I have just visited a firm that builds loading cells for small grinding shops and sells them from its catalogue. Operators there still lift plates in and out of the grinders by hand. The firm wants a six-axis machine tending robot arm, complete with a gripper for flat plates, and would take 1,500 a year.

What they need:
- Payload 24 kg at the flange, gripper included, with its centre of gravity up to 100 mm ahead of the flange. Reach 1,730 mm from the upright axis to the wrist centre.
- Half a turn at full load in 1.5 s. Swing at least 160° each way, and the tool at least one full turn each way.
- Repeatability of ±0.1 mm at the flange centre.
- Plates from 200 × 200 mm. Steel ones weigh up to 4 kg, are lifted flat and swung on edge, and must stay held if power and air both fail. Stainless ones, up to 2 kg, only travel flat and slowly.
- The grinders stand close together. Facing forward and without its gripper, the arm may be 550 mm wide. The tool's cable and hose must not hang outside the forearm.
- Wet grit everywhere: IP54. Every axis must hold its place when power goes.

What it meets:
- A carriage that bears 300 kg of arm and gripper, with M16 threads on a 335 mm square and two 12 mm pins, 260 mm apart on a line 170 mm from the centre.
- Their present tools: registers of 62 and 100 mm, eight M4 on a 56 mm circle, and a 4 mm pin between two of them.
- Their control cabinet: 200 V three-phase and 24 V, 2 kVA on average.

We machine, grind, fold, weld, harden and paint in house. Foundries, forges, moulders, extruders, gear cutters and the usual drive and bearing suppliers deliver to us.

# The design

**What full stretch asks of each joint**

The load weighs 24 × 9.81 = 235 N. With the bend axis 100 mm behind the flange, it hangs 200 mm from that axis and asks 47 N m of it. Stretched level, it hangs 1.78 m from the shoulder: 419 N m. About 100 kg of arm beyond the shoulder adds an estimated 720, so the shoulder holds some 1,140 N m. The elbow holds 235 × 1.02 = 240 N m of load and an estimated 170 of arm.

**Links, and no balancer**

The shoulder sits 150 mm ahead of the swing axis. The lower arm is 760 long. The wrist centre lies 795 ahead of the elbow and 200 above it, which is 820 direct. Together that is 1,730 mm. With the shoulder on the swing axis, the links would have to grow by 150 mm, and the load alone would add 35 N m.

A parallel link could bring the 7 kg elbow motor down to the shoulder. It would save 7 × 9.81 × 0.76 = 52 N m, under 5%, and put a second rod beside an arm that must stay narrow. The motor stays at the elbow. The shoulder drive carries the arm unaided, so there is no balancer either.

**Swing, shoulder and elbow**

A planetary gearbox with 3 arcmin of play would let the wrist wander 1.5 mm at full reach. I use cycloidal reducers of 121 to 1, whose own main bearings carry the links.

- Swing and shoulder: 12.7 N m × 121 × 0.85 = 1,306 N m. The swing's 197°/s takes 3,970 rpm of the motor's 4,500.
- Elbow: 5.7 × 121 × 0.85 = 586 N m from the motor, but its reducer is rated at 412. Its 210°/s takes 4,240 rpm.

Swing and shoulder share motor and reducer. All six motors have spring-closed brakes.

**Getting eight lines past the swing**

A hollow swing reducer would need a bore for a 36 mm bundle, and would push a 130 mm square motor off the axis behind another gear stage. Instead the motor stands on the axis over a solid reducer. The lines run round a pedestal inside the base in a 36 mm spring sheath, at a radius of about 159 mm. The sheath's bend rolls 90° for each half turn.

**A lower arm that must not twist**

The tool works far ahead of the lower arm, so sideways forces there twist it. At its waist it is 133 mm wide with 11 mm walls. As an open channel it would have a torsion constant near 0.14 × 10⁶ mm⁴. An 8 mm floor under the harness channel closes a box of 122 × 41 mm between wall middles, and gives about 3 × 10⁶ before the windows are counted. Ductile iron is over twice as stiff as aluminium in the same section.

**A forearm with a 50 mm hole through it**

Cable and hose go through the roll axis. The roll reducer is therefore a flat strain wave unit with a 56 mm bore. Its motor lies crosswise and drives through a 28 to 48 bevel pair: 1.27 × 85.7 × 0.72 = 78 N m, against a reducer rating of 76. The hollow C45 roll shaft has a 3 mm wall at its waist, 2 mm where the two lead slots run on into it, with 4 mm fillets at both ends.

Roll and twist together wind the tool lines by 200 + 455 = 655° each way. A straight line is about 1 m long, and a torsion-rated cable bears 360° per metre. So both lines are heat-set into coils of 16 turns in the roll bore. Each coil holds 1.92 m; with some 0.8 m of tails, the twist falls to about 240° per metre on average. The tails take more, an estimated 340.

**Bend and twist: motors kept back**

A 120 mm long motor won't fit a slim wrist beside the passage. Both wrist motors sit in the upper arm and drive by toothed belts. Bend has a compact strain wave unit, 80 to 1: 1.27 × 80 × 0.7 = 71 N m, rated at 63.

For twist, a hollow strain wave unit like the roll's is 144 mm across, more than the whole 128 mm head. I use belt, spur and bevel gears instead: 80/28 × 77/18 × 65/16 = 49.7 to 1. The axis is rated at 32 N m. A 4 kg plate on edge, 160 mm off the axis, asks 6.3, and the gripper about 3 more. The price is gear play, since the flanks stay as hardened.

**Magnets for steel, suction for stainless**

Electromagnets or suction alone would drop the plate. Four permanent magnets, energised only to let go, pull 800 N together, which at a friction of 0.2 holds 160 N sideways. On edge at full swing speed, 1.4 m out, a 4 kg plate pulls 66 N outward and 39 N down, 77 N in all. At full reach that grows to 90 N outward, and the half turn's ramp of about 13 rad/s² adds 99 N sideways: about 140 N in all.

Stainless needs suction. Two cups on sprung stems stand 25 mm ahead of the magnets and give way by up to 28. At 0.8 bar the smaller, 30 mm across, pulls 57 N in theory, against about 10 N of plate.

**Making it at 1,500 a year**

- Sand castings for the large links: grey iron base, ductile turret and lower arm, A356 elbow housing and upper arm. They have 1.2° of draft on most walls and 2.5 mm of stock on most machined faces.
- Gravity die castings in A356 for wrist body, roll gear case, belt covers and side box cover.
- Sheet lids are laser cut. Shafts without teeth are turned C45, and gears are case-hardened 16MnCr5.
- Joints within the robot that need clocking have one round pilot or dowel and one relieved pin, so two close fits never fight.

Motors, reducers, bearings, belts, lip seals, connectors, magnets and cups are bought.

**Leads and grit**

A V-ring closes the swing, two slit bungs the cable slot, and lip seals the gear rooms. The turret's cable trough is drained. The wiring of base loop and arm harness meets there in a keyed block, so each changes separately. The air line and the leads of the swing and shoulder motors run unbroken from the rear panel.

**Assembly and service**

The swing reducer goes under the turret, and the base is screwed to it from below. Swing motor, shoulder reducer, lower arm and shoulder motor follow, in that order. Elbow and wrist are built on benches, the bevel pairs set with shims. The upper arm is screwed on through its throat, then come the wrist, its bend reducer and trunnion, the motors, belts and belt covers, the rear panel, and last the gripper with its tool lines. Each length of harness is plugged in before the cover over it goes on. Belts are tensioned in slotted motor plates.

**Against the brief**

- Payload: met at bend (about 50 of 63 N m with the wrist's own weight) and, by estimate, at the roll (60 of 76) and the shoulder (1,140 of 1,300). The elbow stands at about 410 of 412, with no reserve, and every half kilo of the shell still to come under the upper arm adds some 2, so the shell takes it over. Before release the elbow needs a reducer of higher rating, or the upper arm must shed more than the shell's weight; the shoulder's sum has to be done again, and both tested with the shell on.
- Reach: met, 1,730 mm.
- Half a turn: about 230 kg m² and 3,000 N m at the peak give some 1.2 s, an estimate to be tested.
- Travel: met, swing ±180° (160 asked) and tool ±455° (360 asked). How long the tool lines last at both extremes, with an estimated 340 of 360° per metre in their tails, is to be tested.
- Repeatability: to be tested. The twist gears leave up to 9 arcmin at the flange, which is 0.6 mm at the far magnets.
- Smallest plate: met, magnets and cups span 169 × 171 mm of its 200 × 200.
- Steel plates: to be tested. Thick, dry ones have little reserve, 160 N against 140. Thin plates, which weaken the magnets' pull, wet ones, and a hard stop on the brakes leave less. Stainless: to be tested; it drops if air fails. Before release the gripper must get spring-closed fingers that open only under power, and that close round and under a lifted plate of either kind before it travels. Their reach and strength for each plate size have to be worked out, and they cost weight and two further cores in the tool cable, one to open them and one to report them closed.
- Width: met, 492 mm over the screw heads, of 550.
- Tool lines inside the forearm: missed in two places. They loop in the open from the elbow's neck to the back of the roll bore, and their conduit sags some 40 mm below the middle of the upper arm. Before release a cover over the loop and a shell under the upper arm must take them in; the shell's depth has to be worked out over the whole bend, and it will cost the gripper some room when the wrist is bent back. The model below still lacks this cover and shell, as well as the gripper's fingers and their two cores.
- IP54: to be tested.
- Holding without power: every axis has a brake. The shoulder's must hold 1,140 / 121 = 9.4 N m at the motor: to be tested.
- Mass: met as drawn, 271 of 300 kg with the gripper. What is still to come must fit in the other 29.
- Carriage, tool and supply interfaces: met. Holes for M16 on 335 mm, 12 mm pins 260 apart and 170 out; registers of 62 and 100, eight M4 on 56, a 4 mm pin; 200 V and 24 V.
- Average power: missed, by estimate. 2,000 W is over 2 kVA at any power factor below one, and servo amplifiers' is below one. Either the cycle gets gentler ramps, to be worked out, or the firm must be asked for a larger supply.

Also open: only the controller limits the full swing, the elbow's upper end and the three wrist axes. Its zones must also keep the gripper off the upper arm when the wrist is bent far. Whether the firm's cabinet has safety-rated limits is to be asked; if not, the swing needs the limiter for which dog and threads are drawn, and the other axes stops or limit switches. The swing and shoulder motors work their air gap at 14.4 kPa, close to what a closed frame without a fan bears for long; whether they stay cool enough at full load is to be tested.

design.py (build123d, millimetres) builds the pieces and their assembly, and ends with product, the parts list, where each made piece names the folder of its shop programs. Its other words: bodies: what moves as one, the first standing still; joins: how the copies of a body hold; joints: a tree, each at 0 in the pose drawn; stops: copies that meet at the end of a range; couples: gears, screws, belts and cables; springs: their two ends; cables: drawn only; order: each copy with the way it comes from, and how far; show: about six seconds of the product at work; stands: false if it is held, hung or bolted down; mounted: what a wall, door or bench holds; yearly: how many are made in a year; spec: the ratings, loads, sizes and flows of such a product; drives: what moves each axis; tools: tool points with their payload. Part 1 of 6:

FILE: design.py
"""Six-axis hollow-wrist machine tending arm: 24 kg payload, 1730 mm reach, with a magnet and suction gripper.

Each link is drawn with x forward, y to the robot's left and z up, the lower arm upright and the upper arm level.
"""

import math
from contextlib import contextmanager
from functools import cache
from typing import NamedTuple

from build123d import *


# ---------------------------------------------------------------- axes and pose
SHOULDER_X, SHOULDER_Z = 150, 505
LOWER_LENGTH = 760
ROLL_Z = 200
UPPER_LENGTH = 795
FLANGE_X = 100
POSE = {"swing": 0, "shoulder": -62, "elbow": 36, "roll": 0, "bend": 110, "twist": 0}
# The ranges are the bare arm's; the controller's zones keep the gripper off the arm and the base.
RANGES = {"swing": (-180, 180), "shoulder": (-105, 155), "roll": (-200, 200), "bend": (-150, 150), "twist": (-455, 455),
          "elbow": (-160, 86)}  # link to link; with the shoulder's travel this covers +240 / -170 against the horizon

# ---------------------------------------------------------------- shop sizes
STOCK = 2.5  # on cast faces that are machined
DRAFT = math.tan(math.radians(1.2))
PLAY, WIDE_PLAY = 0.04, 0.14  # off the diameter of a spigot or shaft, and of a wide one that only carries a seal
CLOSE_PLAY = 0.01  # off each spigot between a motor and its cycloidal reducer, whose maker allows 0.03 off centre
TIGHT = 0.01  # off the diameter of a small ball bearing's seat
NIP = 0.2  # gap left under what clamps a bearing ring, so that the screws load the ring
DIAMOND_SHANK, DIAMOND_HEAD, DIAMOND_LAND = 4.02, 3.97, 1.2  # a diamond pin only clocks a piece: toward the pilot or dowel that centres it, its hole may lie 0.05 off
SHIM = 0.5  # nominal; chosen in steps of 0.02 when a bevel pair is set
PITCHES = {3: 0.5, 4: 0.7, 5: 0.8, 6: 1, 8: 1.25, 10: 1.5, 12: 1.75, 9.73: 0.907, 16.66: 1.337}
R18, R38 = 9.73, 16.66  # ISO 7 pipe threads R1/8 and R3/8
CLEAR = {3: 3.4, 4: 4.5, 5: 5.5, 6: 6.6, 8: 9, 10: 11, 12: 13.5}
CAP_HEADS = {3: (5.5, 2.5), 4: (7, 3), 5: (8.5, 4), 6: (10, 5), 8: (13, 6), 10: (16, 8), 12: (18, 10)}  # ISO 4762: head, key
SHEET, PANEL, REAR_PANEL = 2, 3, 4
GASKET, GASKET_FITTED = 3, 2  # foam, on faces that stay as cast
FLAT_SEAL, FLAT_FITTED = 1, 0.8  # sheet rubber, under what sits on a panel
CUT = Mode.SUBTRACT


# ---------------------------------------------------------------- sketch and feature helpers
def spot(way, level, u=0, v=0):
    """The point at a level along an axis; u, v are (x, y) across Z, (x, z) across Y and (y, z) across X."""
    return Vector({"X": (level, u, v), "Y": (u, level, v), "Z": (u, v, level)}[way[-1]])


def sense(way):
    return -1 if way[0] == "-" else 1


def toward(way):
    return spot(way, sense(way))


def seated(way, level, u=0, v=0):
    """A place whose z points along way."""
    return Plane(spot(way, level, u, v), x_dir=spot(way, 0, 1), z_dir=toward(way)).location


def polar(r, angle, centre=(0, 0)):
    return centre[0] + r * math.cos(math.radians(angle)), centre[1] + r * math.sin(math.radians(angle))


def beside(r, angle, off, centre=(0, 0)):
    """The point so far to the left of a radius."""
    return polar(off, angle + 90, polar(r, angle, centre))


def ring(d, count, start=0, centre=(0, 0)):
    return [polar(d / 2, start + 360 * k / count, centre) for k in range(count)]


def grid(us, vs):
    return [(u, v) for u in us for v in vs]


def oblong(u0, u1, v0, v1, r=0):
    return [(u0, v0, r), (u1, v0, r), (u1, v1, r), (u0, v1, r)]


def slanted(corners, angle, centre=(0, 0)):
    return [(*beside(u, angle, v, centre), r) for u, v, r in corners]


def fourfold(corners):
    """An outline from its first quarter."""
    return [(u * c - v * s, u * s + v * c, r) for c, s in ((1, 0), (0, 1), (-1, 0), (0, -1)) for u, v, r in corners]


class Round(NamedTuple):
    """An arc of an outline, given by its centre."""
    u: float
    v: float
    r: float


def bends(corners, inset=0):
    """Start, middle and end of each arc of an anticlockwise outline of corners (u, v, radius) and Rounds."""
    nodes = [(complex(*c[:2]), c.r if isinstance(c, Round) else 0) for c in corners]
    lines = []
    for (a, ra), (b, rb) in zip(nodes, nodes[1:] + nodes[:1]):
        lean = math.asin((ra - rb) / abs(b - a))
        heading = (b - a) / abs(b - a) * complex(math.cos(lean), math.sin(lean))
        lines.append((a - 1j * heading * (ra - inset), heading))
    arcs = []
    for corner, (p, into), (q, out) in zip(corners, lines[-1:] + lines, lines):
        swing = math.atan2((out / into).imag, (out / into).real)
        if isinstance(corner, Round):
            swing, r, centre = swing % math.tau, corner.r - inset, complex(*corner[:2])
        else:
            side = math.copysign(1, swing)
            r = side * max(corner[2] - side * inset, 1) if corner[2] else 0
            tip = p + into * ((q - p) / out).imag / (into / out).imag
            centre = tip - into * r * math.tan(swing / 2) + 1j * into * r
        arcs.append([centre - 1j * into * r * complex(math.cos(t), math.sin(t)) for t in (0, swing / 2, swing)])
    return [[(p.real, p.imag) for p in arc] for arc in arcs]


def outline(axis, level, corners, inset=0):
    arcs = [[spot(axis, level, *p) for p in arc] for arc in bends(corners, inset)]
    edges = []
    for arc, following in zip(arcs, arcs[1:] + arcs[:1]):
        if (arc[0] - arc[2]).length > 1e-6:
            edges.append(Edge.make_three_point_arc(*arc))
        if (arc[2] - following[0]).length > 1e-6:
            edges.append(Edge.make_line(arc[2], following[0]))
    return Face(Wire(edges))


def prism(axis, corners, start, end, mode=Mode.ADD, inset=0):
    extrude(outline(axis, start, corners, inset), amount=abs(end - start), dir=spot(axis, end - start).normalized(), mode=mode)


def drafted(axis, corners, start, end, edge=0, inset=0, back=None, draft=DRAFT):
    """A cast block that narrows from start to end, its far edge rounded; with back, it narrows the other way too."""
    levels = [start, end] if back is None else [back, start, end]
    block = Solid.make_loft([outline(axis, h, corners, inset + abs(h - start) * draft).outer_wire() for h in levels], ruled=True)
    if edge:
        rims = block.edges().group_by(Axis((0, 0, 0), spot(axis, end - start)))
        block = block.fillet(edge, rims[-1] if back is None else rims[0] + rims[-1])
    return block


def chamfered(profile):
    """The points of a turned profile of (radius, level) or (radius, level, chamfer)."""
    points = []
    for before, here, after in zip(profile[-1:] + profile, profile, profile[1:] + profile[:1]):
        for other in (before, after) if len(here) > 2 else ():
            share = here[2] / math.dist(here[:2], other[:2])
            points.append(tuple(h + (o - h) * share for h, o in zip(here[:2], other)))
        if len(here) == 2:
            points.append(here)
    return points


def turn(profile, axis="Z", centre=(0, 0), mode=Mode.ADD):
    section = Face(Wire.make_polygon([spot(axis, h, centre[0] + r, centre[1]) for r, h in chamfered(profile)]))
    revolve(section, Axis(spot(axis, 0, *centre), spot(axis, 1)), mode=mode)


def dome(corners, axis="Z", centre=(0, 0), mode=Mode.ADD):
    """A cast body of revolution from corners (radius, level, rounding)."""
    across = Plane(spot(axis, 0, *centre), x_dir=spot(axis, 0, 0, -1), z_dir=spot(axis, 0, 0, -1).cross(spot(axis, 1)))
    revolve(across * outline("Z", 0, corners), Axis(spot(axis, 0, *centre), spot(axis, 1)), mode=mode)


def rod(d, start, end, axis="Z", centre=(0, 0), mode=Mode.ADD, bore=0):
    turn([(bore / 2, start), (d / 2, start), (d / 2, end), (bore / 2, end)], axis, centre, mode)


def boss(d, start, end, axis="Z", centre=(0, 0), edge=2, mode=Mode.ADD):
    """A drafted round boss, d across at its end."""
    dome([(0, start, 0), (d / 2 + abs(end - start) * DRAFT, start, 0), (d / 2, end, edge), (0, end, 0)], axis, centre, mode)


def flowing(rows, count):
    """Rows at even steps on a smooth curve through the given ones, for a loft."""
    rates = [[(q - p) / (b[0] - a[0]) for p, q in zip(a, b)] for a, b in zip(rows, rows[1:])]
    slopes = [rates[0], *([2 * p * q / (p + q) if p * q > 0 else 0 for p, q in zip(a, b)] for a, b in zip(rates, rates[1:])), rates[-1]]
    for n in range(count):
        s = rows[0][0] + (rows[-1][0] - rows[0][0]) * n / (count - 1)
        k = max(i for i in range(len(rows) - 1) if rows[i][0] <= s)
        h = rows[k + 1][0] - rows[k][0]
        t = (s - rows[k][0]) / h
        yield [(1 + 2 * t) * (1 - t) ** 2 * a + t * (1 - t) ** 2 * h * p + t * t * (3 - 2 * t) * b + t * t * (t - 1) * h * q
               for a, b, p, q in zip(rows[k], rows[k + 1], slopes[k], slopes[k + 1])]


class Holes(NamedTuple):
    """Like holes in a face that looks along way. kind: drill, tap or ream; head: a counterbore's diameter and depth."""
    name: str
    way: str
    level: float
    spots: list
    d: float
    depth: float
    kind: str = "drill"
    head: tuple = ()

    @property
    def drill(self):
        """Diameter and full depth of the drill that goes first."""
        if self.kind == "tap":
            return round(self.d - PITCHES[self.d] + 0.01, 1), self.depth + 2 * PITCHES[self.d]
        return (self.d - 0.2, self.depth + 1) if self.kind == "ream" else (self.d, self.depth)

    def places(self, lift=0):
        return [seated(self.way, self.level + sense(self.way) * lift, *s) for s in self.spots]

    def cutters(self):
        d, deep = self.drill
        steps = [(self.head[0] / 2, 0), (self.head[0] / 2, -self.head[1]), (self.d / 2, -self.head[1])] if self.head else [(self.d / 2, 0)]
        steps += [(self.d / 2, -self.depth), (d / 2, -self.depth)] if d < self.d else []
        steps += [(d / 2, -deep), (0, -deep - d / 2 * math.tan(math.radians(20))), (0, 0)]
        tool = Solid.revolve(Face(Wire.make_polygon([(r, 0, h) for r, h in steps])), 360, Axis.Z)
        return [place * tool for place in self.places()]


class Seat(NamedTuple):
    """A milled round seat from its mouth down to its floor, with a lead-in, and perhaps a spigot left standing in it."""
    name: str
    way: str
    mouth: float
    floor: float
    d: float
    centre: tuple = (0, 0)
    lead: float = 0
    spigot: float = 0

    def cutters(self):
        r, deep, inner = self.d / 2, abs(self.mouth - self.floor), self.spigot / 2
        wall = [(r, deep - self.lead), (r + self.lead, deep)] if self.lead and not inner else [(r, deep)]
        core = [(inner - self.lead, deep), (inner, deep - self.lead)] if self.lead and inner else [(inner, deep)]
        section = Face(Wire.make_polygon([(a, 0, h) for a, h in [(inner, 0), (r, 0), *wall, *core]]))
        return [seated(self.way, self.floor, *self.centre) * Solid.revolve(section, 360, Axis.Z)]


class Flat(NamedTuple):
    """A milled face within an outline; walled if it is a pocket."""
    name: str
    way: str
    floor: float
    corners: list
    depth: float = STOCK + 0.5
    walled: bool = False

    def cutters(self):
        return [Solid.extrude(outline(self.way, self.floor, self.corners), toward(self.way) * self.depth)]


def blend(casting, r):
    """Rounds the seam that the last feature left."""
    fillet(casting.edges(Select.NEW), r)


def machine(*features):
    for feature in features:
        add(feature.cutters(), mode=CUT)


def pierce(spots, d, start, end, axis="Z"):
    add([Solid.make_cylinder(d / 2, abs(end - start), Plane(spot(axis, min(start, end), *s), z_dir=spot(axis, 1))) for s in spots], mode=CUT)


def hexagon(flats, centre=(0, 0)):
    return [(*p, 0) for p in ring(flats / math.cos(math.pi / 6), 6, 0, centre)]


def slot(u0, v0, u1, v1, width):
    return [Round(u0, v0, width / 2), Round(u1, v1, width / 2)]


# ---------------------------------------------------------------- gear teeth, 20 degree involute
PRESSURE = math.radians(20)
BACKLASH, SHIMMED = 0.06, 0.03  # off each tooth, in modules, with room for the quench; less on the twist's bevel pair, which a shim sets
GAP_END = 1.06  # a bevel gear's gaps run out so many cone distances from its apex
ADDENDUM, DEDENDUM = 0.85, 1.05  # of bevel teeth, in modules


def half_tooth(module, teeth, r, backlash):
    """Half the angle that a tooth takes at radius r."""
    angle = math.acos(min(module * teeth / 2 * math.cos(PRESSURE) / r, 1))
    return (math.pi / 2 - backlash) / teeth + math.tan(PRESSURE) - PRESSURE - math.tan(angle) + angle


def spur(module, teeth, start, end):
    """A toothed rim about Z, one tooth on +x."""
    pitch = module * teeth / 2
    root, tip = pitch - 1.25 * module, pitch + module
    foot = max(pitch * math.cos(PRESSURE), root)

    def point(k, side, r):
        return Vector(*polar(r, 360 * k / teeth + side * math.degrees(half_tooth(module, teeth, r, BACKLASH))), start)

    edges = []
    for k in range(teeth):
        for side in (-1, 1):
            edges.append(Edge.make_three_point_arc(*(point(k, side, r) for r in (foot, pitch, tip))))
            if foot > root:
                edges.append(Edge.make_line(point(k, side, root), point(k, side, foot)))
        edges += [Edge.make_line(point(k, -1, tip), point(k, 1, tip)), Edge.make_line(point(k, 1, root), point(k + 1, -1, root))]
    extrude(Face(Wire(edges)), amount=end - start, dir=(0, 0, 1))


class Bevel(NamedTuple):
    """A bevel gear about Z with its apex at the origin and its teeth below; the mate's axis is square to it."""
    module: float
    teeth: int
    mate: int
    face: float
    backlash: float
    spiral: float = 0  # degrees; the mate is of the other hand

    @property
    def cone(self):
        return math.atan2(self.teeth, self.mate)

    @property
    def slant(self):
        return self.module * math.hypot(self.teeth, self.mate) / 2

    @property
    def toe(self):
        return 1 - self.face / self.slant

    def at(self, height, share=1):
        """Radius and level of the point so many modules above the pitch cone, at that share of the way from apex to heel."""
        s, c, h = math.sin(self.cone), math.cos(self.cone), height * self.module
        return share * (self.slant * s + h * c), share * (h * s - self.slant * c)

    def rim(self):
        """The blank's profile from the heel's root over the tips to the toe's root."""
        return [self.at(-1.6), self.at(ADDENDUM), self.at(ADDENDUM, self.toe), self.at(-1.6, self.toe)]

    def flank(self):
        """Half width and height, at the heel, of three points on a gap's flank, and the height of its round floor."""
        teeth = self.teeth / math.cos(self.cone)
        pitch = self.module * teeth / 2
        turns = [(r, math.pi / teeth - half_tooth(self.module, teeth, r, self.backlash)) for r in (pitch + k * self.module for k in (ADDENDUM + 0.3, 0.1, 0.02 - ADDENDUM))]
        return [(r * math.sin(a), r * math.cos(a) - pitch) for r, a in turns], -DEDENDUM * self.module

    def wind(self, share):
        """How many degrees a spiral tooth has turned about the axis there."""
        return math.degrees(math.tan(math.radians(self.spiral)) * math.log(2 * share / (1 + self.toe)) / math.sin(self.cone))

    def shares(self, start, end):
        steps = 6 if self.spiral else 1
        return [start + (end - start) * k / steps for k in range(steps + 1)]

    def gaps(self, start=0):
        side, floor = self.flank()
        sections = []
        for share in self.shares(self.toe - 0.04, GAP_END):
            left, right, (low,) = [[Vector(self.at(h / self.module, share)[0], w * share, self.at(h / self.module, share)[1]).rotate(Axis.Z, self.wind(share))
                                    for w, h in points] for points in (side, [(-w, h) for w, h in side], [(0, floor)])]
            sections.append(Wire([Edge.make_three_point_arc(*left), Edge.make_three_point_arc(left[2], low, right[2]),
                                  Edge.make_three_point_arc(*right[::-1]), Edge.make_line(right[0], left[0])]))
        gap = Solid.make_loft(sections, ruled=not self.spiral)
        return [Rot(0, 0, 360 * (k + start) / self.teeth) * gap for k in range(self.teeth)]


# ---------------------------------------------------------------- servo motors: flange face on z = 0, shaft toward +z
class Servo(NamedTuple):
    name: str
    frame: float
    flange: float
    square: float  # end of the square stack, behind the flange face
    body: float
    length: float
    socket: float  # of the power lead, behind the flange face
    pilot: float
    nose: float
    circle: float
    screw: float
    shaft: float
    tip: float
    stub: float  # length of the keyed seat
    key: tuple  # width, length
    end_screw: float
    stator: tuple  # diameter, bore, from, to
    brake: tuple  # diameter, from, to
    grams: tuple  # frame, stator, rotor, brake, encoder

    @property
    def bearing(self):
        return (25, 37, 7) if self.frame > 100 else (17, 26, 5)

    @property
    def bearing_levels(self):
        return -self.body, self.nose - self.bearing[2] - 1

    def bolts(self, start=45, centre=(0, 0)):
        return ring(self.circle, 4, start, centre)


SERVOS = "AC servo motor {} frame, 200 V, {} at 3000 rpm, {} rpm at most, {}, with 24 V brake and absolute encoder"
GEAR_SHAFT = "keyed shaft 22 ordered short, 24 long, for a reducer's input gear"
# The main motor's rotor is 79 across and 90 long, so its rated torque asks 14.4 kPa of the air gap, which a shut frame bears for long.
MAIN_SERVO = Servo(SERVOS.format(130, "4 kW, 12.7 N m", 4500, GEAR_SHAFT), 130, 12, 112, 144, 190, 76, 110, 6, 145, 8,
                   22, 24, 17, (6, 14), 6, (120, 80, -102, -12), (100, -136, -106), (2300, 3400, 3650, 1500, 300))
ELBOW_SERVO = Servo(SERVOS.format(130, "1.8 kW, 5.7 N m", 4500, GEAR_SHAFT), 130, 12, 75, 105, 149, 72, 110, 6, 145, 8,
                    22, 24, 17, (6, 14), 6, (108, 65, -62, -16), (100, -97, -67), (2200, 1600, 1400, 1500, 300))
WRIST_SERVO = Servo(SERVOS.format(60, "400 W, 1.27 N m", 6000, "keyed shaft 14, 30 long"), 60, 7, 100, 100, 120, 36, 50, 3, 70, 5,
                    14, 30, 25, (5, 20), 5, (50, 30, -68, -12), (48, -94, -73), (400, 420, 300, 240, 80))
# A wrist motor's flexing hybrid lead has 4 x 0.5 mm2 for power and earth, a brake pair and a screened encoder bundle,
# and at each end a flat latching plug that its clipped corner keys
HYBRID_LEAD, ELBOW_LEAD, PLUG_IN, PLUG_OUT, PLUG_HOLE = 9, 10, 8, 12, 20
LEAD_PLUG = (18, 10)
HARNESS_PLUGS = {"power": (30, 20), "encoders": (26, 12), "user": (22, 16)}  # larger ones of that kind, each latching only in its own port
PLUG_OFFSET = WRIST_SERVO.frame / 2 + 6
WRIST_PORT = seated("-Z", -WRIST_SERVO.socket, PLUG_OFFSET) * Rot(0, 0, -90)


# ---------------------------------------------------------------- cycloidal reducers: the case's seat on z = 0, output toward +z
class Cycloid(NamedTuple):
    name: str
    d: float
    flange: float
    pilot: float
    spigot: float
    circle: float
    screw: float
    carrier: float
    pins: tuple  # circle, diameter, length
    throw: float
    output: float  # level of the output face
    recess: float
    out_circle: float
    out_screw: float
    out_angles: tuple  # of one of the three groups of screws
    module: float
    crank: float
    motor: float  # level of the motor's flange
    servo: Servo
    grams: tuple  # case, carrier, crank, input gear, disc, bearing ring

    def case_bolts(self, centre=(0, 0)):
        return ring(self.circle, 16, 11.25, centre)

    def out_bolts(self, centre=(0, 0)):
        return [p for angle in self.out_angles for p in ring(self.out_circle, 3, 60 + angle, centre)]

    @property
    def cranks(self):
        return ring(self.module * (SUN_TEETH + CRANK_TEETH), 3)


SUN_TEETH, CRANK_TEETH, RING_PINS = 18, 54, 40
CYCLOID_RATIO = 1 + RING_PINS * CRANK_TEETH // SUN_TEETH
CRANK_GEAR, SUN_END = (-22, -12), -8
SPIGOT = 4  # height of the links' spigots in the carriers
GLAND = 2.8  # chamfer that holds the O-ring at a spigot, squeezed 18%
MAIN_REDUCER = Cycloid("cycloidal reducer size 160, 121 to 1, 1600 N m, with main bearings and output seal", 238, 18, 200, 12, 220, 10,
                       168, (182, 7, 24), 1.5, 60, 120, 150, 10, (-34, -17, 0, 17, 34), 1.25, 22, -51, MAIN_SERVO, (4700, 7100, 540, 140, 1780, 170))
ELBOW_REDUCER = Cycloid("cycloidal reducer size 42, 121 to 1, 412 N m, with main bearings and output seal", 159, 22, 130, 10, 146, 6,
                        112, (122, 5, 14), 1, 42, 78, 100, 8, (-30, -10, 10, 30), 0.8, 12, -55, ELBOW_SERVO, (1650, 2500, 170, 150, 460, 85))
INPUT_SEAL, INPUT_THROAT = (35, 52, 7), 44


# ================================================================ base
FOOT, FOOT_HIGH, FOOT_RELIEF = 375, 25, 5
DATUM, DATUM_WIDE = 200, 60
DRUM_R, DRUM_TOP = 194, 165
BOX_X, BOX_HALF, BOX_TOP = -310, 146, 140
PANEL_X = BOX_X - GASKET_FITTED - REAR_PANEL
FITTINGS_X = PANEL_X - FLAT_FITTED
TUNNEL = oblong(-130, 130, 21, 125, 8)
SWING_CASE_Z = 214
PEDESTAL_TOP = SWING_CASE_Z - MAIN_REDUCER.output
PEDESTAL_UNDER = PEDESTAL_TOP - 20
BOARD_BOX, BOARD_BOX_TOP, BOARD_FLOOR = oblong(BOX_X + 1, -253, -72, 128, 6), 203, 146
BOARD_ROOM = oblong(-302, -260, -56, 112, 5)
BOARD_AT, BOARD_SIZE, BOARD_HOLES, STANDOFF = (-281, 46), (32, 120, 1.6), grid((-11, 11), (-55, 55)), 20
BOARD_PLUGS = (-44, -32, 44)  # supply, cells, encoders
BASE_PADS = Flat("foot pads", "-Z", 0, oblong(-DATUM, DATUM, -DATUM, DATUM))
BASE_BOLTS = Holes("anchor holes for M16", "+Z", FOOT_HIGH, grid((-167.5, 167.5), (-167.5, 167.5)), 18, FOOT_HIGH + 3)
BASE_DOWELS = Holes("dowel holes", "+Z", FOOT_HIGH, grid((-130, 130), (170,)), 12, FOOT_HIGH + 3, "ream")
BASE_JACKS = Holes("clamping holes", "+Z", FOOT_HIGH, [(-135, -167.5), (135, -167.5), (170, 135), (170, -135)], 8, FOOT_HIGH + 3)
BASE_CARRIER = Holes("carrier screws", "-Z", PEDESTAL_UNDER - 3, MAIN_REDUCER.out_bolts(), CLEAR[10], 27, head=(19, 3))
SKIRT_D, SKIRT_Z, SKIRT_TRACK = 375, 161, 170  # V-ring between drum and turret
BASE_EARTH = Holes("earth screw", "-X", -112, [(0, 70)], 5, 9, "tap")
BASE_TOP = [Seat("seat of the V-ring", "+Z", DRUM_TOP, SKIRT_Z, 402, lead=0.5, spigot=SKIRT_D),
            Seat("top of the spigot", "+Z", DRUM_TOP, PEDESTAL_TOP + SPIGOT, 210),
            Seat("carrier seat", "+Z", PEDESTAL_TOP + SPIGOT, PEDESTAL_TOP, 210, lead=0.5, spigot=MAIN_REDUCER.recess - PLAY)]
PANEL_SCREWS = Holes("panel screws", "-X", BOX_X, grid((-137, -10, 137), (13, 132)), 5, 11, "tap")
LID_SCREWS = Holes("lid screws", "+Z", BOARD_BOX_TOP, grid((-299, -263), (-63, 119)), 4, 10, "tap")
BOARD_POSTS = Holes("board standoffs", "+Z", BOARD_FLOOR, [(BOARD_AT[0] + u, BOARD_AT[1] + v) for u, v in BOARD_HOLES], 3, 8, "tap")
BOARD_WAY = Holes("way for the board's leads", "+Z", BOARD_FLOOR, [(BOARD_AT[0], -36)], 24, 24)
LIMITER_HOLES = Holes("threads for the limiter", "+Z", BOX_TOP + 6, grid((-225,), (-30, 30)), 10, 14, "tap")
LOOP_SHEATH, LOOP_R, LOOP_CLIPS, CLIP_RING = 36, 155, 118, (27, 20)  # the swing harness's spring sheath: its lane, and its clips' angle and centre
CLIP_AT = polar(LOOP_R - CLIP_RING[0], LOOP_CLIPS)
FLOOR_CLIP = Holes("screw of the loop's clip", "+Z", 24, [CLIP_AT], 6, 12, "tap")
SWING_INLET = Holes("grease inlet under the reducer", "-Z", PEDESTAL_UNDER - STOCK, [(0, 0)], R38, 30, "tap")
BASE_CUPS = [Seat("locating cup", "-Z", FOOT_RELIEF, FOOT_RELIEF + 3, 24, centre) for centre in ring(320, 3, 60)]
GREASE_WAY = Holes("way for the grease line", "-X", BASE_EARTH.level, [(0, 42)], 12, 22)


@cache
def base_room():
    """The ring-shaped well in which the harness rolls, and the tunnel to the panel."""
    with BuildPart() as room:
        dome([(106, 19, 8), (DRUM_R - 13, 19, 8), (DRUM_R - 12, DRUM_TOP + 5, 0), (99, DRUM_TOP + 5, 0)])
        prism("X", TUNNEL, BOX_X - 5, -118)
    return room.part


@cache
def base_casting():
    half, flat = FOOT / 2, DATUM_WIDE / 2
    side = [(half, -65, 20), (DATUM, -flat, 5), (DATUM, flat, 5), (half, 65, 20), (half, half, 20)]
    with BuildPart() as base:
        add(drafted("Z", fourfold(side), FOOT_RELIEF, FOOT_HIGH, 2))
        for turns in range(4):
            add(Rot(0, 0, 90 * turns) * drafted("Z", [(100, 150, 5), (150, 100, 5), (half, 100, 3), (half, half, 20), (100, half, 3)], FOOT_RELIEF, -STOCK, inset=0.5))
        boss(2 * DRUM_R - 4, FOOT_RELIEF, DRUM_TOP)
        add(drafted("Z", oblong(BOX_X - 20, -100, -BOX_HALF, BOX_HALF, 8), FOOT_RELIEF, BOX_TOP, 3))
        prism("Z", oblong(BOX_X - 30, BOX_X, -DATUM, DATUM), 0, BOX_TOP + 1, CUT)
        add(drafted("Z", BOARD_BOX, BOX_TOP - 5, BOARD_BOX_TOP))
        add(drafted("Z", BOARD_ROOM, BOARD_BOX_TOP, BOARD_FLOOR, 3), mode=CUT)
        add(drafted("Z", oblong(-249, -200, -108, 100, 6), BOX_TOP - 5, LIMITER_HOLES.level, 2))  # seat for the optional limiter that the turret's dog would meet
        add(base_room(), mode=CUT)
        for hole in (BASE_EARTH, GREASE_WAY):
            boss(22, -98, hole.level, "X", hole.spots[0])
        boss(20, 17, FLOOR_CLIP.level, centre=CLIP_AT)
        dome([(0, 0, 0), (95, 0, 0), (88, PEDESTAL_UNDER - STOCK, 3), (0, PEDESTAL_UNDER - STOCK, 0)], mode=CUT)
        dome([(63, DRUM_TOP + 1, 0), (64, PEDESTAL_TOP + STOCK, 0), (110, PEDESTAL_TOP + STOCK, 0), (110, DRUM_TOP + 1, 0)], mode=CUT)
    return base.part


def make_base():
    with BuildPart() as base:
        add(base_casting())
        machine(BASE_PADS, *BASE_TOP, BASE_CARRIER, BASE_BOLTS, BASE_DOWELS, BASE_JACKS, PANEL_SCREWS, LID_SCREWS, BOARD_POSTS, BOARD_WAY, BASE_EARTH)
        machine(LIMITER_HOLES, FLOOR_CLIP, SWING_INLET, GREASE_WAY, *BASE_CUPS)
    return base.part


# ================================================================ turret
SHOULDER = (SHOULDER_X, SHOULDER_Z)
DISC_R, DISC_UNDER, DISC_TOP = 229, 168, 188
TUB_UNDER, TUB_FLOOR, TUB_TOP, TUB_WALL, TUB_RIGHT = 212, 224, 285, 14, -250
TUB_BACK = [(-150, 136, 70), (-234, 5, 170), (-200, -125, 200), (-120, TUB_RIGHT - 3, 20)]
TUB = [Round(10, 0, 177), (130, 136, 20), *TUB_BACK, (128, TUB_RIGHT - 3, 20), (136, -133, 12)]
HEAD_R, HEAD_RIGHT, HEAD_PLATE, HEAD_LEFT = 131, -105, -88, -56
HEAD = [(-100, TUB_FLOOR - 4, 0), (158, TUB_FLOOR - 4, 0), Round(*SHOULDER, HEAD_R)]
COWL_EDGE = [(HEAD_RIGHT, 200, 0), (131, 200, 0), (131, 295, 30), (HEAD_LEFT - 4, 632, 0), (HEAD_LEFT - 4, 660, 0), (HEAD_RIGHT, 660, 0)]
SWING_MOTOR_Z = SWING_CASE_Z - MAIN_REDUCER.motor
SHOULDER_CASE_Y = -85
SHOULDER_MOTOR_Y = SHOULDER_CASE_Y - MAIN_REDUCER.motor
MOTOR_BOSS, GEAR_ROOM, GEAR_ROOM_DEEP = 192, 176, 28
BRACKET_AT, BRACKET_TURN, BRACKET_Z = (-89, 24), 72, 303
BRACKET_BOLTS = [(108, -40), (-150, -40)]  # along the bracket, and ahead of its back
BRACKET_POSTS = [polar(math.hypot(u, v), BRACKET_TURN + math.degrees(math.atan2(v, u)), BRACKET_AT) for u, v in BRACKET_BOLTS]
BLOCK, BLOCK_BOLTS = (48, 24, 32), (-13, 13)
ZERO_AT, ZERO_Z = (158, -90), 640
JUNCTION, JUNCTION_BOLTS = (70, 36, 30), (-42, 42)
COUPLER, COUPLER_BOLTS = (32, 94, 28), (-12, 18)  # the trough's connector block
TROUGH_JUNCTION, JUNCTION_PAD = (-35, -187), TUB_FLOOR + 8  # the block stands clear of the wet floor
BUFFER = (25, 18)
STOP_R, BUFFER_Y, LUG_HALF, OVERRUN = 180, -120, 16, 2.5  # the arm's dogs meet the buffers square on, so many degrees past each end of the range
LUG_THICK, LUG_END = 30, BUFFER_Y - 13
DOGS = ((110, 1), (75, -1))  # angle of each dog's face on the lower arm, and the way it looks
LUGS = [(angle - end + side * OVERRUN, side) for (angle, side), end in zip(DOGS, RANGES["shoulder"])]
BUFFER_SEATS = [Plane(spot("Y", BUFFER_Y, *beside(STOP_R, angle, side * BUFFER[1], SHOULDER)), x_dir=(0, 1, 0), z_dir=spot("Y", 0, *polar(1, angle - 90 * side))).location
                for angle, side in LUGS]
CABLE_SLOT = slot(-154, -31, -154, 31, 42)  # passes a motor's plug


def reducer_seats(way, case, centre, face, deep=MAIN_REDUCER.spigot + 1):
    """Flange room and spigot bore of a main reducer whose case lies at that level."""
    out = sense(way)
    return [Seat("room for the case flange", way, face + out, case, MAIN_REDUCER.d + 4, centre),
            Seat("bore for the case spigot", way, case, case - out * deep, MAIN_REDUCER.pilot, centre, GLAND)]


def motor_seats(way, level, centre, servo):
    floor = level - sense(way) * (servo.nose + 1)
    return [Seat("motor pilot", way, level, floor, servo.pilot, centre, 0.5),
            Seat("seal seat", way, floor, floor - sense(way) * INPUT_SEAL[2], INPUT_SEAL[1], centre, 0.5)]


def input_throat(floor, motor, centre=(0, 0)):
    """Bored with the reducer's seat, from the gear room through to the motor's face: the motor's pilot is clocked on it."""
    return Seat("throat", "-Y", floor, motor + STOCK + 0.5, INPUT_THROAT, centre, 0.5)


MOTOR_BASE_Z = (227, 237)  # flange of the swing motor's base, centred by the same bore as the reducer's case
SWING_SEATS = [*reducer_seats("-Z", SWING_CASE_Z, (0, 0), 196, MOTOR_BASE_Z[1] - SWING_CASE_Z), Seat("bore for the motor base", "-Z", MOTOR_BASE_Z[1], SWING_MOTOR_Z, GEAR_ROOM, lead=GLAND),
               Seat("track of the V-ring", "-Z", DISC_UNDER, SKIRT_TRACK, 395, spigot=350)]
SWING_CASE = Holes("swing case screws", "-Z", SWING_CASE_Z, MAIN_REDUCER.case_bolts(), 10, 20, "tap")
MOTOR_BASE_SCREWS = Holes("motor base screws", "-Z", MOTOR_BASE_Z[1], ring(189, 8), 4, 8.5, "tap")
SHOULDER_SEATS = [*reducer_seats("-Y", SHOULDER_CASE_Y, SHOULDER, HEAD_RIGHT), input_throat(SHOULDER_CASE_Y + GEAR_ROOM_DEEP, SHOULDER_MOTOR_Y, SHOULDER)]
SHOULDER_CASE = Holes("shoulder case screws", "-Y", SHOULDER_CASE_Y, MAIN_REDUCER.case_bolts(SHOULDER), 10, 20, "tap")
SHOULDER_MOTOR_SEATS = [Seat("motor face", "+Y", SHOULDER_MOTOR_Y + 3, SHOULDER_MOTOR_Y, MOTOR_BOSS + 2, SHOULDER),
                        *motor_seats("+Y", SHOULDER_MOTOR_Y, SHOULDER, MAIN_SERVO)]
SHOULDER_MOTOR = Holes("shoulder motor screws", "+Y", SHOULDER_MOTOR_Y, MAIN_SERVO.bolts(45, SHOULDER), 8, 15.5, "tap")
SHOULDER_GREASE = Holes("shoulder grease port", "+Y", SHOULDER_MOTOR_Y, [polar(77, 180, SHOULDER)], R38, 27, "tap")
BUFFER_STUD = Holes("buffer stud", "+Z", 0, [(0, 0)], 10, 18, "tap")
PLATE_HOLES = Holes("equipment threads", "-Y", HEAD_RIGHT - 4, grid((-34, 12), (329,)), 6, 12, "tap")
ROOF_CLIP = Holes("screw of the loop's clip", "-Z", 195, [CLIP_AT], 6, 12, "tap")
TURRET_MARK = Holes("sight hole for the home mark", "+Z", DISC_TOP, [polar(214, 118)], 8, 22)
TROUGH_SCREWS = Holes("trough cover screws", "+Z", TUB_TOP, [(-72, 128), (-168, 92), (-208, 11), (-186, -129), (-100, -244)], 5, 10, "tap")
OUTLET_SCREWS = Holes("outlet cover screws", "+Z", TUB_TOP, [(15, -244), (121, -228), (126, -150)], 5, 10, "tap")
SIDE_FACE = Flat("seat of the side plate", "-Y", TUB_RIGHT, oblong(-140, 140, TUB_UNDER - 2, TUB_TOP + 2), 4)
SIDE_SCREWS = Holes("side plate screws", "-Y", TUB_RIGHT, [(-90, 232), (20, 220), (102, 224), (-90, 268), (-18, 277), (102, 275)], 5, 7.5, "tap")
TROUGH_DRAIN = Holes("drains", "+Z", TUB_FLOOR, [(100, -200), (20, -226), (-70, -184)], 10, 14)
FLANK_HOLES = Holes("equipment threads", "+Y", 142, grid((10, 96), (242, 272)), 8, 12, "tap")
BRACKET_SCREWS = Holes("bracket screws", "+Z", BRACKET_Z, BRACKET_POSTS, 12, 23, "tap")
ZERO_SCREWS = Holes("zero block screws", "+Z", ZERO_Z, [(ZERO_AT[0] + u, ZERO_AT[1]) for u in BLOCK_BOLTS], 6, 10.5, "tap")
TROUGH_JUNCTION_SCREWS = Holes("connector block screws", "+Z", JUNCTION_PAD, [(TROUGH_JUNCTION[0], TROUGH_JUNCTION[1] + v) for v in COUPLER_BOLTS], 4, 9, "tap")


def cowl(inset, start):
    """The head's outline, swept across and pared to a cone that grows out of the tub's round front."""
    with BuildPart() as body:
        prism("Y", HEAD, start, 140, inset=inset)
        dome([(0, 200, 0), (181 - inset, 200, 0), (181 - inset, 276, 0), (450 - inset, 660, 0), (0, 660, 0)], mode=Mode.INTERSECT)
    return body.part


def reducer_room(axis, case, centre, mouth, gears):
    """Cored steps for a main reducer's flange, spigot and first gears."""
    flange, pilot = MAIN_REDUCER.d / 2 - 1, MAIN_REDUCER.pilot / 2 - STOCK
    dome([(0, mouth, 0), (flange + 1, mouth, 0), (flange, case - STOCK, 0), (pilot, case - STOCK, 0), (pilot - 0.5, case + 10.5, 0),
          (gears + 0.5, case + 10.5, 0), (gears, case + GEAR_ROOM_DEEP, 3), (0, case + GEAR_ROOM_DEEP, 0)], axis, centre, CUT)


@cache
def turret_casting():
    with BuildPart() as head:
        add(cowl(0, HEAD_RIGHT))
        prism("X", COWL_EDGE, -120, 300, Mode.INTERSECT)
        add(cowl(14, HEAD_PLATE), mode=CUT)
        prism("Z", [(-130, HEAD_PLATE, 0), (112, HEAD_PLATE, 0), (112, 150, 0), (-130, 150, 0)], 200, 660, CUT)
        dome([(0, HEAD_RIGHT + 1, 0), (HEAD_R - 1, HEAD_RIGHT + 1, 0), (HEAD_R - 3, HEAD_LEFT, 12), (MOTOR_BOSS / 2 + 6, HEAD_LEFT, 3),
              (MOTOR_BOSS / 2 + 5, HEAD_LEFT + 9, 2), (MOTOR_BOSS / 2, HEAD_LEFT + 9, 2), (MOTOR_BOSS / 2 - 1, SHOULDER_MOTOR_Y + STOCK, 5),
              (0, SHOULDER_MOTOR_Y + STOCK, 0)], "Y", SHOULDER)
        prism("X", [(HEAD_PLATE - 2, 230, 0), (10, 230, 0), (HEAD_LEFT - 4, 395, 0), (HEAD_PLATE - 2, 395, 0)], 100, 114)  # rib under the drum
        add(drafted("Z", oblong(120, 194, HEAD_RIGHT + 0.5, HEAD_LEFT - 6, 6), ZERO_Z - 16, ZERO_Z, 2))
        for angle, side in LUGS:
            lug = oblong(STOP_R - LUG_HALF, STOP_R + LUG_HALF, *sorted(side * (BUFFER[1] + thick) for thick in (0, LUG_THICK)), 3)
            prism("Y", slanted(lug, angle, SHOULDER), HEAD_RIGHT + 2, LUG_END)
        add(drafted("Y", slot(*PLATE_HOLES.spots[0], *PLATE_HOLES.spots[1], 20), HEAD_RIGHT + 2, PLATE_HOLES.level, 1.5))
    with BuildPart() as tub:
        add(drafted("Z", TUB, DISC_TOP - 2, TUB_TOP))
        prism("X", [(-270, 180, 0), (-60, 180, 0), (-110, TUB_UNDER, 20), (-270, TUB_UNDER, 0)], -250, 200, CUT)
    trough = drafted("Z", TUB, TUB_TOP + 1, TUB_FLOOR, 4, TUB_WALL)
    with BuildPart() as turret:
        dome([(0, DISC_UNDER, 0), (DISC_R, DISC_UNDER, 0), (DISC_R - 0.5, DISC_TOP, 3), (192, DISC_TOP, 6), (190, TUB_FLOOR - 2, 16), (0, TUB_FLOOR - 2, 0)])
        add(tub.part)
        add(trough, mode=CUT)
        dome([(0, 215, 0), (131, 215, 0), (129, 244, 8), (MOTOR_BOSS / 2 + 4, 244, 4), (MOTOR_BOSS / 2 + 2, SWING_MOTOR_Z - 5, 6), (0, SWING_MOTOR_Z - 5, 0)])
        add(head.part)
        add(trough & Solid.make_box(60, 220, 90, Plane((135, HEAD_PLATE, 200))), mode=CUT)
        for post in BRACKET_POSTS:
            boss(34, TUB_FLOOR - 4, BRACKET_Z, centre=post)
        add(drafted("Z", [(128, 122, 3), (160, 80, 3), Round(158, 122, 15)], TUB_TOP - 13, TUB_TOP - 1, 2))  # lashing ear
        add(drafted("Z", oblong(-4, 112, 126, FLANK_HOLES.level, 7), TUB_UNDER, TUB_TOP - 1, 3))  # pad on the left flank
        add(drafted("X", oblong(-31, 31, 226, 266, 14), 176, 189, 2))  # pad on the tub's front
        add(drafted("Z", slanted(oblong(-18, 18, -42, 42, 6), 0, TROUGH_JUNCTION), TUB_FLOOR - 2, JUNCTION_PAD, 1.5))
        add(drafted("Z", oblong(199, DISC_R - 2, -17, 17, 5), DISC_UNDER, 150, 2))  # dog for an optional swing limiter; the full turn has no fixed stop
        dome([(0, 160, 0), (178, 160, 0), (176, 210, 8), (134, 210, 6), (133, 196, 2), (0, 196, 0)], mode=CUT)  # roof of the cable well
        boss(18, 212, ROOF_CLIP.level, centre=CLIP_AT)
        reducer_room("Z", SWING_CASE_Z, (0, 0), 190, GEAR_ROOM / 2 - 2 * STOCK)
        boss(GEAR_ROOM - 2 * STOCK, SWING_CASE_Z, SWING_MOTOR_Z, edge=0, mode=CUT)
        reducer_room("Y", SHOULDER_CASE_Y, SHOULDER, HEAD_RIGHT - 1, GEAR_ROOM / 2)
        add(drafted("Z", CABLE_SLOT, 200, TUB_FLOOR + 6), mode=CUT)
        prism("Y", oblong(-75, 88, 231, 268, 10), TUB_RIGHT - 6, TUB_RIGHT + 16, CUT)  # hand hole behind the side plate
    return turret.part


def make_turret():
    with BuildPart() as turret:
        add(turret_casting())
        machine(*SWING_SEATS, SWING_CASE, MOTOR_BASE_SCREWS)
        machine(*SHOULDER_SEATS, SHOULDER_CASE, *SHOULDER_MOTOR_SEATS, SHOULDER_MOTOR, SHOULDER_GREASE, PLATE_HOLES, ROOF_CLIP)
        add([seat * BUFFER_STUD.cutters()[0] for seat in BUFFER_SEATS], mode=CUT)
        machine(TURRET_MARK, TROUGH_DRAIN, FLANK_HOLES, SIDE_FACE, SIDE_SCREWS, TROUGH_SCREWS, OUTLET_SCREWS, BRACKET_SCREWS, ZERO_SCREWS, TROUGH_JUNCTION_SCREWS)
    return turret.part


# ================================================================ lower arm: origin on the shoulder axis
ELBOW = (0, LOWER_LENGTH)
ELBOW_CASE_Y = -65
# z, back, front, web, and the floor of the harness channel; between web and floor the arm is a closed box, which takes the torsion
ARM_ROWS = [(0, -110, 110, -128, -168), (95, -103, 88, -128, -180), (190, -102, 55, -146, -200), (285, -102, 38, -159, -210), (400, -101, 32, -160, -211),
            (500, -99, 32, -154, -206), (595, -91, 39, -137, -189), (690, -77, 58, -115, -154), (LOWER_LENGTH, -73, 73, -112, -152)]
ARM_RIM, ARM_WALL, ARM_FLOOR, ARM_CORNER = -255, 11, 8, 24
ARM_PARTING = ARM_RIM - STOCK
ARM_FLAT = (245, 490)  # the level stretch of the rim, under the cover
ARM_EDGE = [(ARM_PARTING, ARM_FLAT[0] + 6, 0), (-178, 45, 60), (-178, -130, 0), (-60, -130, 0), (-60, 860, 0), (-146, 860, 0), (-146, 715, 60),
            (ARM_PARTING, ARM_FLAT[1] - 6, 0)]
HUB_D, HUB_FACE, HUB_WEB = 232, -115, 20
TOP_HUB_D = 156
HUB_SEAT = SHOULDER_CASE_Y - MAIN_REDUCER.output
TOP_SEAT = ELBOW_CASE_Y - ELBOW_REDUCER.output
ARM_WINDOWS, ARM_WINDOW_D = [(-35, 300), (-35, 435)], 64
CORE_HOLES, CORE_HOLE_D = [(-15, 150), (-24, 620)], 30  # in the floor
STOP_AT, STOP_Y, STOP_HIGH = (-37, 640), -90, 20
ARM_SEATS = [Seat("top of the shoulder spigot", "+Y", HUB_FACE + 1, HUB_SEAT + SPIGOT, MAIN_REDUCER.pilot + 6),
             Seat("shoulder carrier seat", "+Y", HUB_SEAT + SPIGOT, HUB_SEAT, MAIN_REDUCER.pilot + 6, lead=0.5, spigot=MAIN_REDUCER.recess - PLAY),
             Seat("top of the elbow spigot", "+Y", TOP_SEAT + SPIGOT + 3, TOP_SEAT + SPIGOT, 100, ELBOW),
             Seat("elbow carrier seat", "+Y", TOP_SEAT + SPIGOT, TOP_SEAT, TOP_HUB_D + 4, ELBOW, 0.5, ELBOW_REDUCER.recess - PLAY)]
ARM_BACK_SEATS = [Seat("shoulder screw seat", "-Y", HUB_SEAT - HUB_WEB - 3, HUB_SEAT - HUB_WEB, 172),
                  Seat("elbow screw seat", "-Y", TOP_SEAT - HUB_WEB - 3, TOP_SEAT - HUB_WEB, 116, ELBOW)]
ARM_COVER_FACE = Flat("seat of the cover", "-Y", ARM_RIM, oblong(-115, 60, ARM_FLAT[0] - 10, ARM_FLAT[1] + 10))
ARM_SHOULDER = Holes("shoulder carrier screws", "-Y", HUB_SEAT - HUB_WEB, MAIN_REDUCER.out_bolts(), CLEAR[10], HUB_WEB + 1)
ARM_ELBOW = Holes("elbow carrier screws", "-Y", TOP_SEAT - HUB_WEB, ELBOW_REDUCER.out_bolts(ELBOW), CLEAR[8], HUB_WEB + 1)

ARM_GREASE = [Holes("grease inlet", "-Y", seat - HUB_WEB, [centre], R38, HUB_WEB + 7, "tap") for seat, centre in ((HUB_SEAT, (0, 0)), (TOP_SEAT, ELBOW))]
ARM_COVER_SCREWS = Holes("cover screws", "-Y", ARM_RIM, [(-88, 262), (26, 266), (-86, 474), (18, 470)], 6, 12, "tap")
ARM_WEB_HOLES = Holes("clamping holes", "+Y", -150, [(-73, 258), (12, 266), (-72, 482), (4, 474)], 6.8, 68)
ARM_GUIDE_HOLES = Holes("equipment threads", "+Y", -157, grid((-59, -11), (368,)), 5, 9, "tap")
ARM_PAD_SCREWS = Holes("shipping screws", "+Y", HUB_FACE - 2, [(22, 168), (-26, 136)], 8, 15, "tap")
ARM_EARTH = Holes("earth screw", "-Y", -217, [(0, 368)], 5, 9, "tap")
ARM_STOP_SCREWS = Holes("stop block screws", "+Y", STOP_Y, [(STOP_AT[0] + u, STOP_AT[1]) for u in BLOCK_BOLTS], 6, 12, "tap")


def arm_loft(room=None):
    """The arm's skin, or the room in its "box" or its "channel"."""
    sections = []
    for z, back, front, web, floor in flowing(ARM_ROWS, 17):
        near, far, corner = {None: (ARM_PARTING, web, 0), "box": (floor + ARM_FLOOR - ARM_WALL, web, ARM_WALL + 4),
                             "channel": (ARM_PARTING - 2 * ARM_WALL, floor + ARM_WALL, 0)}[room]
        low, high = ((level - ARM_PARTING) * DRAFT for level in (near, far))
        corners = [(back + low, near, corner), (front - low, near, corner), (front - high, far, ARM_CORNER), (back + high, far, ARM_CORNER)]
        sections.append(outline("Z", z, corners, ARM_WALL if room else 0).outer_wire())
    return Solid.make_loft(sections)


@cache
def lower_arm_skin():
    with BuildPart() as skin:
        add(arm_loft())
        boss(HUB_D, ARM_PARTING, HUB_FACE, "Y", edge=4)
        blend(skin, 8)
        boss(TOP_HUB_D, ARM_PARTING, TOP_SEAT + STOCK, "Y", ELBOW, 5)
        blend(skin, 6)
        boss(ELBOW_REDUCER.recess + 6, TOP_SEAT, TOP_SEAT + SPIGOT + STOCK, "Y", ELBOW, 1)
        for angle in (75, 165):  # lugs for a cable guide
            boss(14, ARM_PARTING, TOP_SEAT - 6, "Y", polar(TOP_HUB_D / 2 + 1, angle, ELBOW))
        add(drafted("Y", [(-62, 108, 14), (52, 108, 14), (44, 204, 18), (-62, 204, 18)], -160, HUB_FACE - 2, 4, draft=0.2))
        blend(skin, 5)
        add(drafted("Y", oblong(STOP_AT[0] - 38, STOP_AT[0] + 34, 596, 668, 12), -145, STOP_Y, 3, draft=0.1))
        blend(skin, 6)
        for angle, side in DOGS:
            add(drafted("Y", slanted(oblong(STOP_R - LUG_HALF, STOP_R + LUG_HALF, *sorted((side, -14 * side)), 3), angle), -166, HEAD_RIGHT - 3))
        add(drafted("Y", slot(*ARM_GUIDE_HOLES.spots[0], *ARM_GUIDE_HOLES.spots[1], 18), -165, ARM_GUIDE_HOLES.level, 1))
        boss(MAIN_REDUCER.pilot, HUB_FACE + 1, HUB_SEAT + SPIGOT + STOCK, "Y", mode=CUT)
    return skin.part


@cache
def lower_arm_casting():
    with BuildPart() as room:
        add(arm_loft("box"))
        rod(HUB_D - 4, ARM_PARTING, HUB_FACE, "Y", mode=CUT)
        rod(TOP_HUB_D - 4, ARM_PARTING, TOP_SEAT, "Y", ELBOW, CUT)
    with BuildPart() as channel:
        add(arm_loft("channel"))
        boss(HUB_D - 30, ARM_PARTING - 5, HUB_SEAT - HUB_WEB - STOCK + 0.5, "Y", edge=4)
        boss(TOP_HUB_D - 26, ARM_PARTING - 5, TOP_SEAT - HUB_WEB - STOCK + 0.5, "Y", ELBOW, 4)
        for post in ARM_COVER_SCREWS.spots:
            boss(18, -200, ARM_PARTING - 1, "Y", post, 0, CUT)
        boss(18, -205, ARM_EARTH.level, "Y", ARM_EARTH.spots[0], mode=CUT)
    with BuildPart() as arm:
        add(lower_arm_skin())
        add([room.part, channel.part], mode=CUT)
        prism("X", ARM_EDGE, -140, 140, Mode.INTERSECT)
        for window in ARM_WINDOWS:
            boss(ARM_WINDOW_D, -145, -176, "Y", window, 0, CUT)
        pierce(CORE_HOLES, CORE_HOLE_D, -205, -154, "Y")
    return arm.part


def make_lower_arm():
    with BuildPart() as arm:
        add(lower_arm_casting())
        machine(*ARM_SEATS, *ARM_BACK_SEATS, ARM_COVER_FACE, ARM_SHOULDER, ARM_ELBOW, *ARM_GREASE)
        machine(ARM_COVER_SCREWS, ARM_WEB_HOLES, ARM_PAD_SCREWS, ARM_STOP_SCREWS, ARM_EARTH, ARM_GUIDE_HOLES)
    return arm.part


# ================================================================ elbow housing: origin on the elbow axis
ROLL = (0, ROLL_Z)
ELBOW_MOTOR_Y = ELBOW_CASE_Y - ELBOW_REDUCER.motor
ELBOW_GEAR_FLOOR = -29
CHEEK_Y, MOTOR_WELL = 35, oblong(-67, 67, -67, 67, 20)  # the elbow motor's flange lies at the bottom of a well in the cheek
BARREL_R, BARREL_BACK, BARREL_FRONT, ROLL_FACE = 80, 140, 285, 287  # the roll bearing stands proud of the barrel and centres its clamp ring
NECK = [Round(0, 0, 84), (280, 116, 12), (280, 165, 12), (146, 165, 12), (146, 112, 30), (72, 83, 60)]
CHEEK = [(-101, 86, 44), Round(0, -1, 101), (252, 86, 14), (244, 111, 11), (132, 111, 30), (85, 86, 60)]
SIDE_BOX = [(284, 277.5, 22), (143, 277.5, 22), (143, 122, 6), (131, 105, 10), (170, 55, 14), (212, 64, 14), (240, 121, 20), (284, 121, 22)]
SIDE_BOX_Y, SIDE_COVER_Y, SIDE_BOX_SWELL = -150, -192, 1.7
SIDE_ROOM = [(262, 265, 14), (184, 265, 14), (184, 190, 10), (156, 170, 10), (156, 118, 6), (145, 103, 6), (174, 69, 8), (204, 76, 8), (232, 134, 20), (262, 134, 14)]
USER_PLATE = [(92, 8, 6), (138, 0, 6), (222, 76, 6), (222, 104, 6), (128, 104, 6), (92, 76, 6)]
USER_WINDOW = [(106, 22, 8), (134, 14, 8), (206, 80, 6), (200, 92, 6), (132, 92, 8), (106, 70, 8)]
ROLL_UNIT_D, ROLL_UNIT_CIRCLE, ROLL_UNIT_FRONT, ROLL_UNIT_PILOT, ROLL_OUTPUT_X = 144, 132, 162, 112, 174
# The reducer's own bearing locates the roll shaft; the front bearing's outer ring is a slip fit, free so far either way
ROLL_BEARING, ROLL_FLOAT = (80, 120, 16), 0.5
SADDLES, SADDLE_TOP, SIDE_PAD_X = (170, 240), 283, 174
SADDLE_FOOT, SADDLE_DRAFT = ROLL_Z + 40, 0.06
SADDLE_OUTLINES = [[Round(x, -48, 13), (x + 14, 0, 0), Round(x, 48, 13), (x - 14, 0, 0)] for x in SADDLES]
ELBOW_JUNCTION_AT = (-112, 205)  # y and z on the side box's front wall
ELBOW_RIGHT = [Flat("seat of the side cover", "-Y", SIDE_BOX_Y, oblong(115, 295, 45, 290)),
               Seat("case face", "-Y", ELBOW_CASE_Y - 3, ELBOW_CASE_Y, ELBOW_REDUCER.d + 7),
               Seat("bore for the case spigot", "-Y", ELBOW_CASE_Y, ELBOW_CASE_Y + ELBOW_REDUCER.spigot + 1, ELBOW_REDUCER.pilot, lead=GLAND),
               input_throat(ELBOW_GEAR_FLOOR, ELBOW_MOTOR_Y)]
ELBOW_CASE = Holes("case screws", "-Y", ELBOW_CASE_Y, ELBOW_REDUCER.case_bolts(), 6, 15, "tap")
SIDE_COVER_SCREWS = Holes("side cover screws", "-Y", SIDE_BOX_Y, [(272, 266), (155, 266), (150, 190), (198, 69), (272, 133), (276, 200)], 4, 10, "tap")
ELBOW_LUG = oblong(104, 140, 2, 50, 5)
# The buffer meets the lower arm's block square on, 3 degrees past the lower end; the upper end is the controller's, with 35 degrees of free run.
ELBOW_BUFFER = Plane((120, -76.5, ELBOW_LUG[0][1] + 24.5 * DRAFT), x_dir=(1, 0, 0), z_dir=(0, -DRAFT, -1)).location
ELBOW_LEFT = [Flat("cover and outlet face", "+Y", CHEEK_Y, [(-112, -112, 12), (60, -112, 12), (275, 85, 12), (275, 110, 12), (-112, 110, 12)], walled=True),
              Flat("motor face", "+Y", ELBOW_MOTOR_Y, MOTOR_WELL, CHEEK_Y - ELBOW_MOTOR_Y, True),
              *motor_seats("+Y", ELBOW_MOTOR_Y, (0, 0), ELBOW_SERVO)]
ELBOW_MOTOR = Holes("motor screws", "+Y", ELBOW_MOTOR_Y, ELBOW_SERVO.bolts(), 8, 20.5, "tap")
WELL_SCREWS = Holes("motor cover screws", "+Y", CHEEK_Y, grid((-81, 81), (-38, 38)), 4, 10, "tap")
USER_SCREWS = Holes("outlet plate screws", "+Y", CHEEK_Y, [(99, 14), (172, 39), (215, 97), (99, 73)], 4, 9, "tap")
ELBOW_GREASE = Holes("grease outlet", "-X", -86.5, [(-38, 0)], R38, 31, "tap")
ELBOW_BACK = [Seat("back face", "-X", BARREL_BACK - 3, BARREL_BACK, 2 * BARREL_R + 3, ROLL),
              Seat("roll reducer seat", "-X", BARREL_BACK, ROLL_UNIT_FRONT, ROLL_UNIT_D, ROLL, 0.5)]
ROLL_UNIT_SCREWS = Holes("roll reducer screws", "-X", ROLL_UNIT_FRONT, ring(ROLL_UNIT_CIRCLE, 12, 0, ROLL), 5, 13, "tap")
ELBOW_FRONT = [Seat("front face", "+X", BARREL_FRONT + 3, BARREL_FRONT, 2 * BARREL_R + 6, ROLL),
               Seat("roll bearing seat", "+X", BARREL_FRONT, ROLL_FACE - ROLL_BEARING[2] - ROLL_FLOAT, ROLL_BEARING[1], ROLL, 0.5)]
CLAMP_RING_SCREWS = Holes("clamp ring screws", "+X", BARREL_FRONT, ring(140, 12, 15, ROLL), 5, 12, "tap")
SADDLE_FACES = Flat("saddle tops", "+Z", SADDLE_TOP, oblong(SADDLES[0] - 20, SADDLES[1] + 20, -64, 64))
SADDLE_HOLES = Holes("equipment threads", "+Z", SADDLE_TOP, grid(SADDLES, (-48, 48)), 6, 10, "tap")
SIDE_PAD_HOLES = Holes("equipment threads", "+Y", BARREL_R + 4, grid((SIDE_PAD_X,), (ROLL_Z - 22, ROLL_Z + 22)), 5, 7, "tap")
ELBOW_JUNCTION_SCREWS = Holes("connector block screws", "+X", 284, [(ELBOW_JUNCTION_AT[0], ELBOW_JUNCTION_AT[1] + v) for v in JUNCTION_BOLTS], CLEAR[4], 24, head=(8, 8))
POST_PAD = Plane(spot("Y", 0, *polar(110, 222)), x_dir=(0, 1, 0), z_dir=spot("Y", 0, *polar(1, 245))).location  # under the motor, for a hose guide
POST_HOLES = Holes("threads for two posts", "+Z", 0, grid((-12, 16), (0,)), 6, 12, "tap")
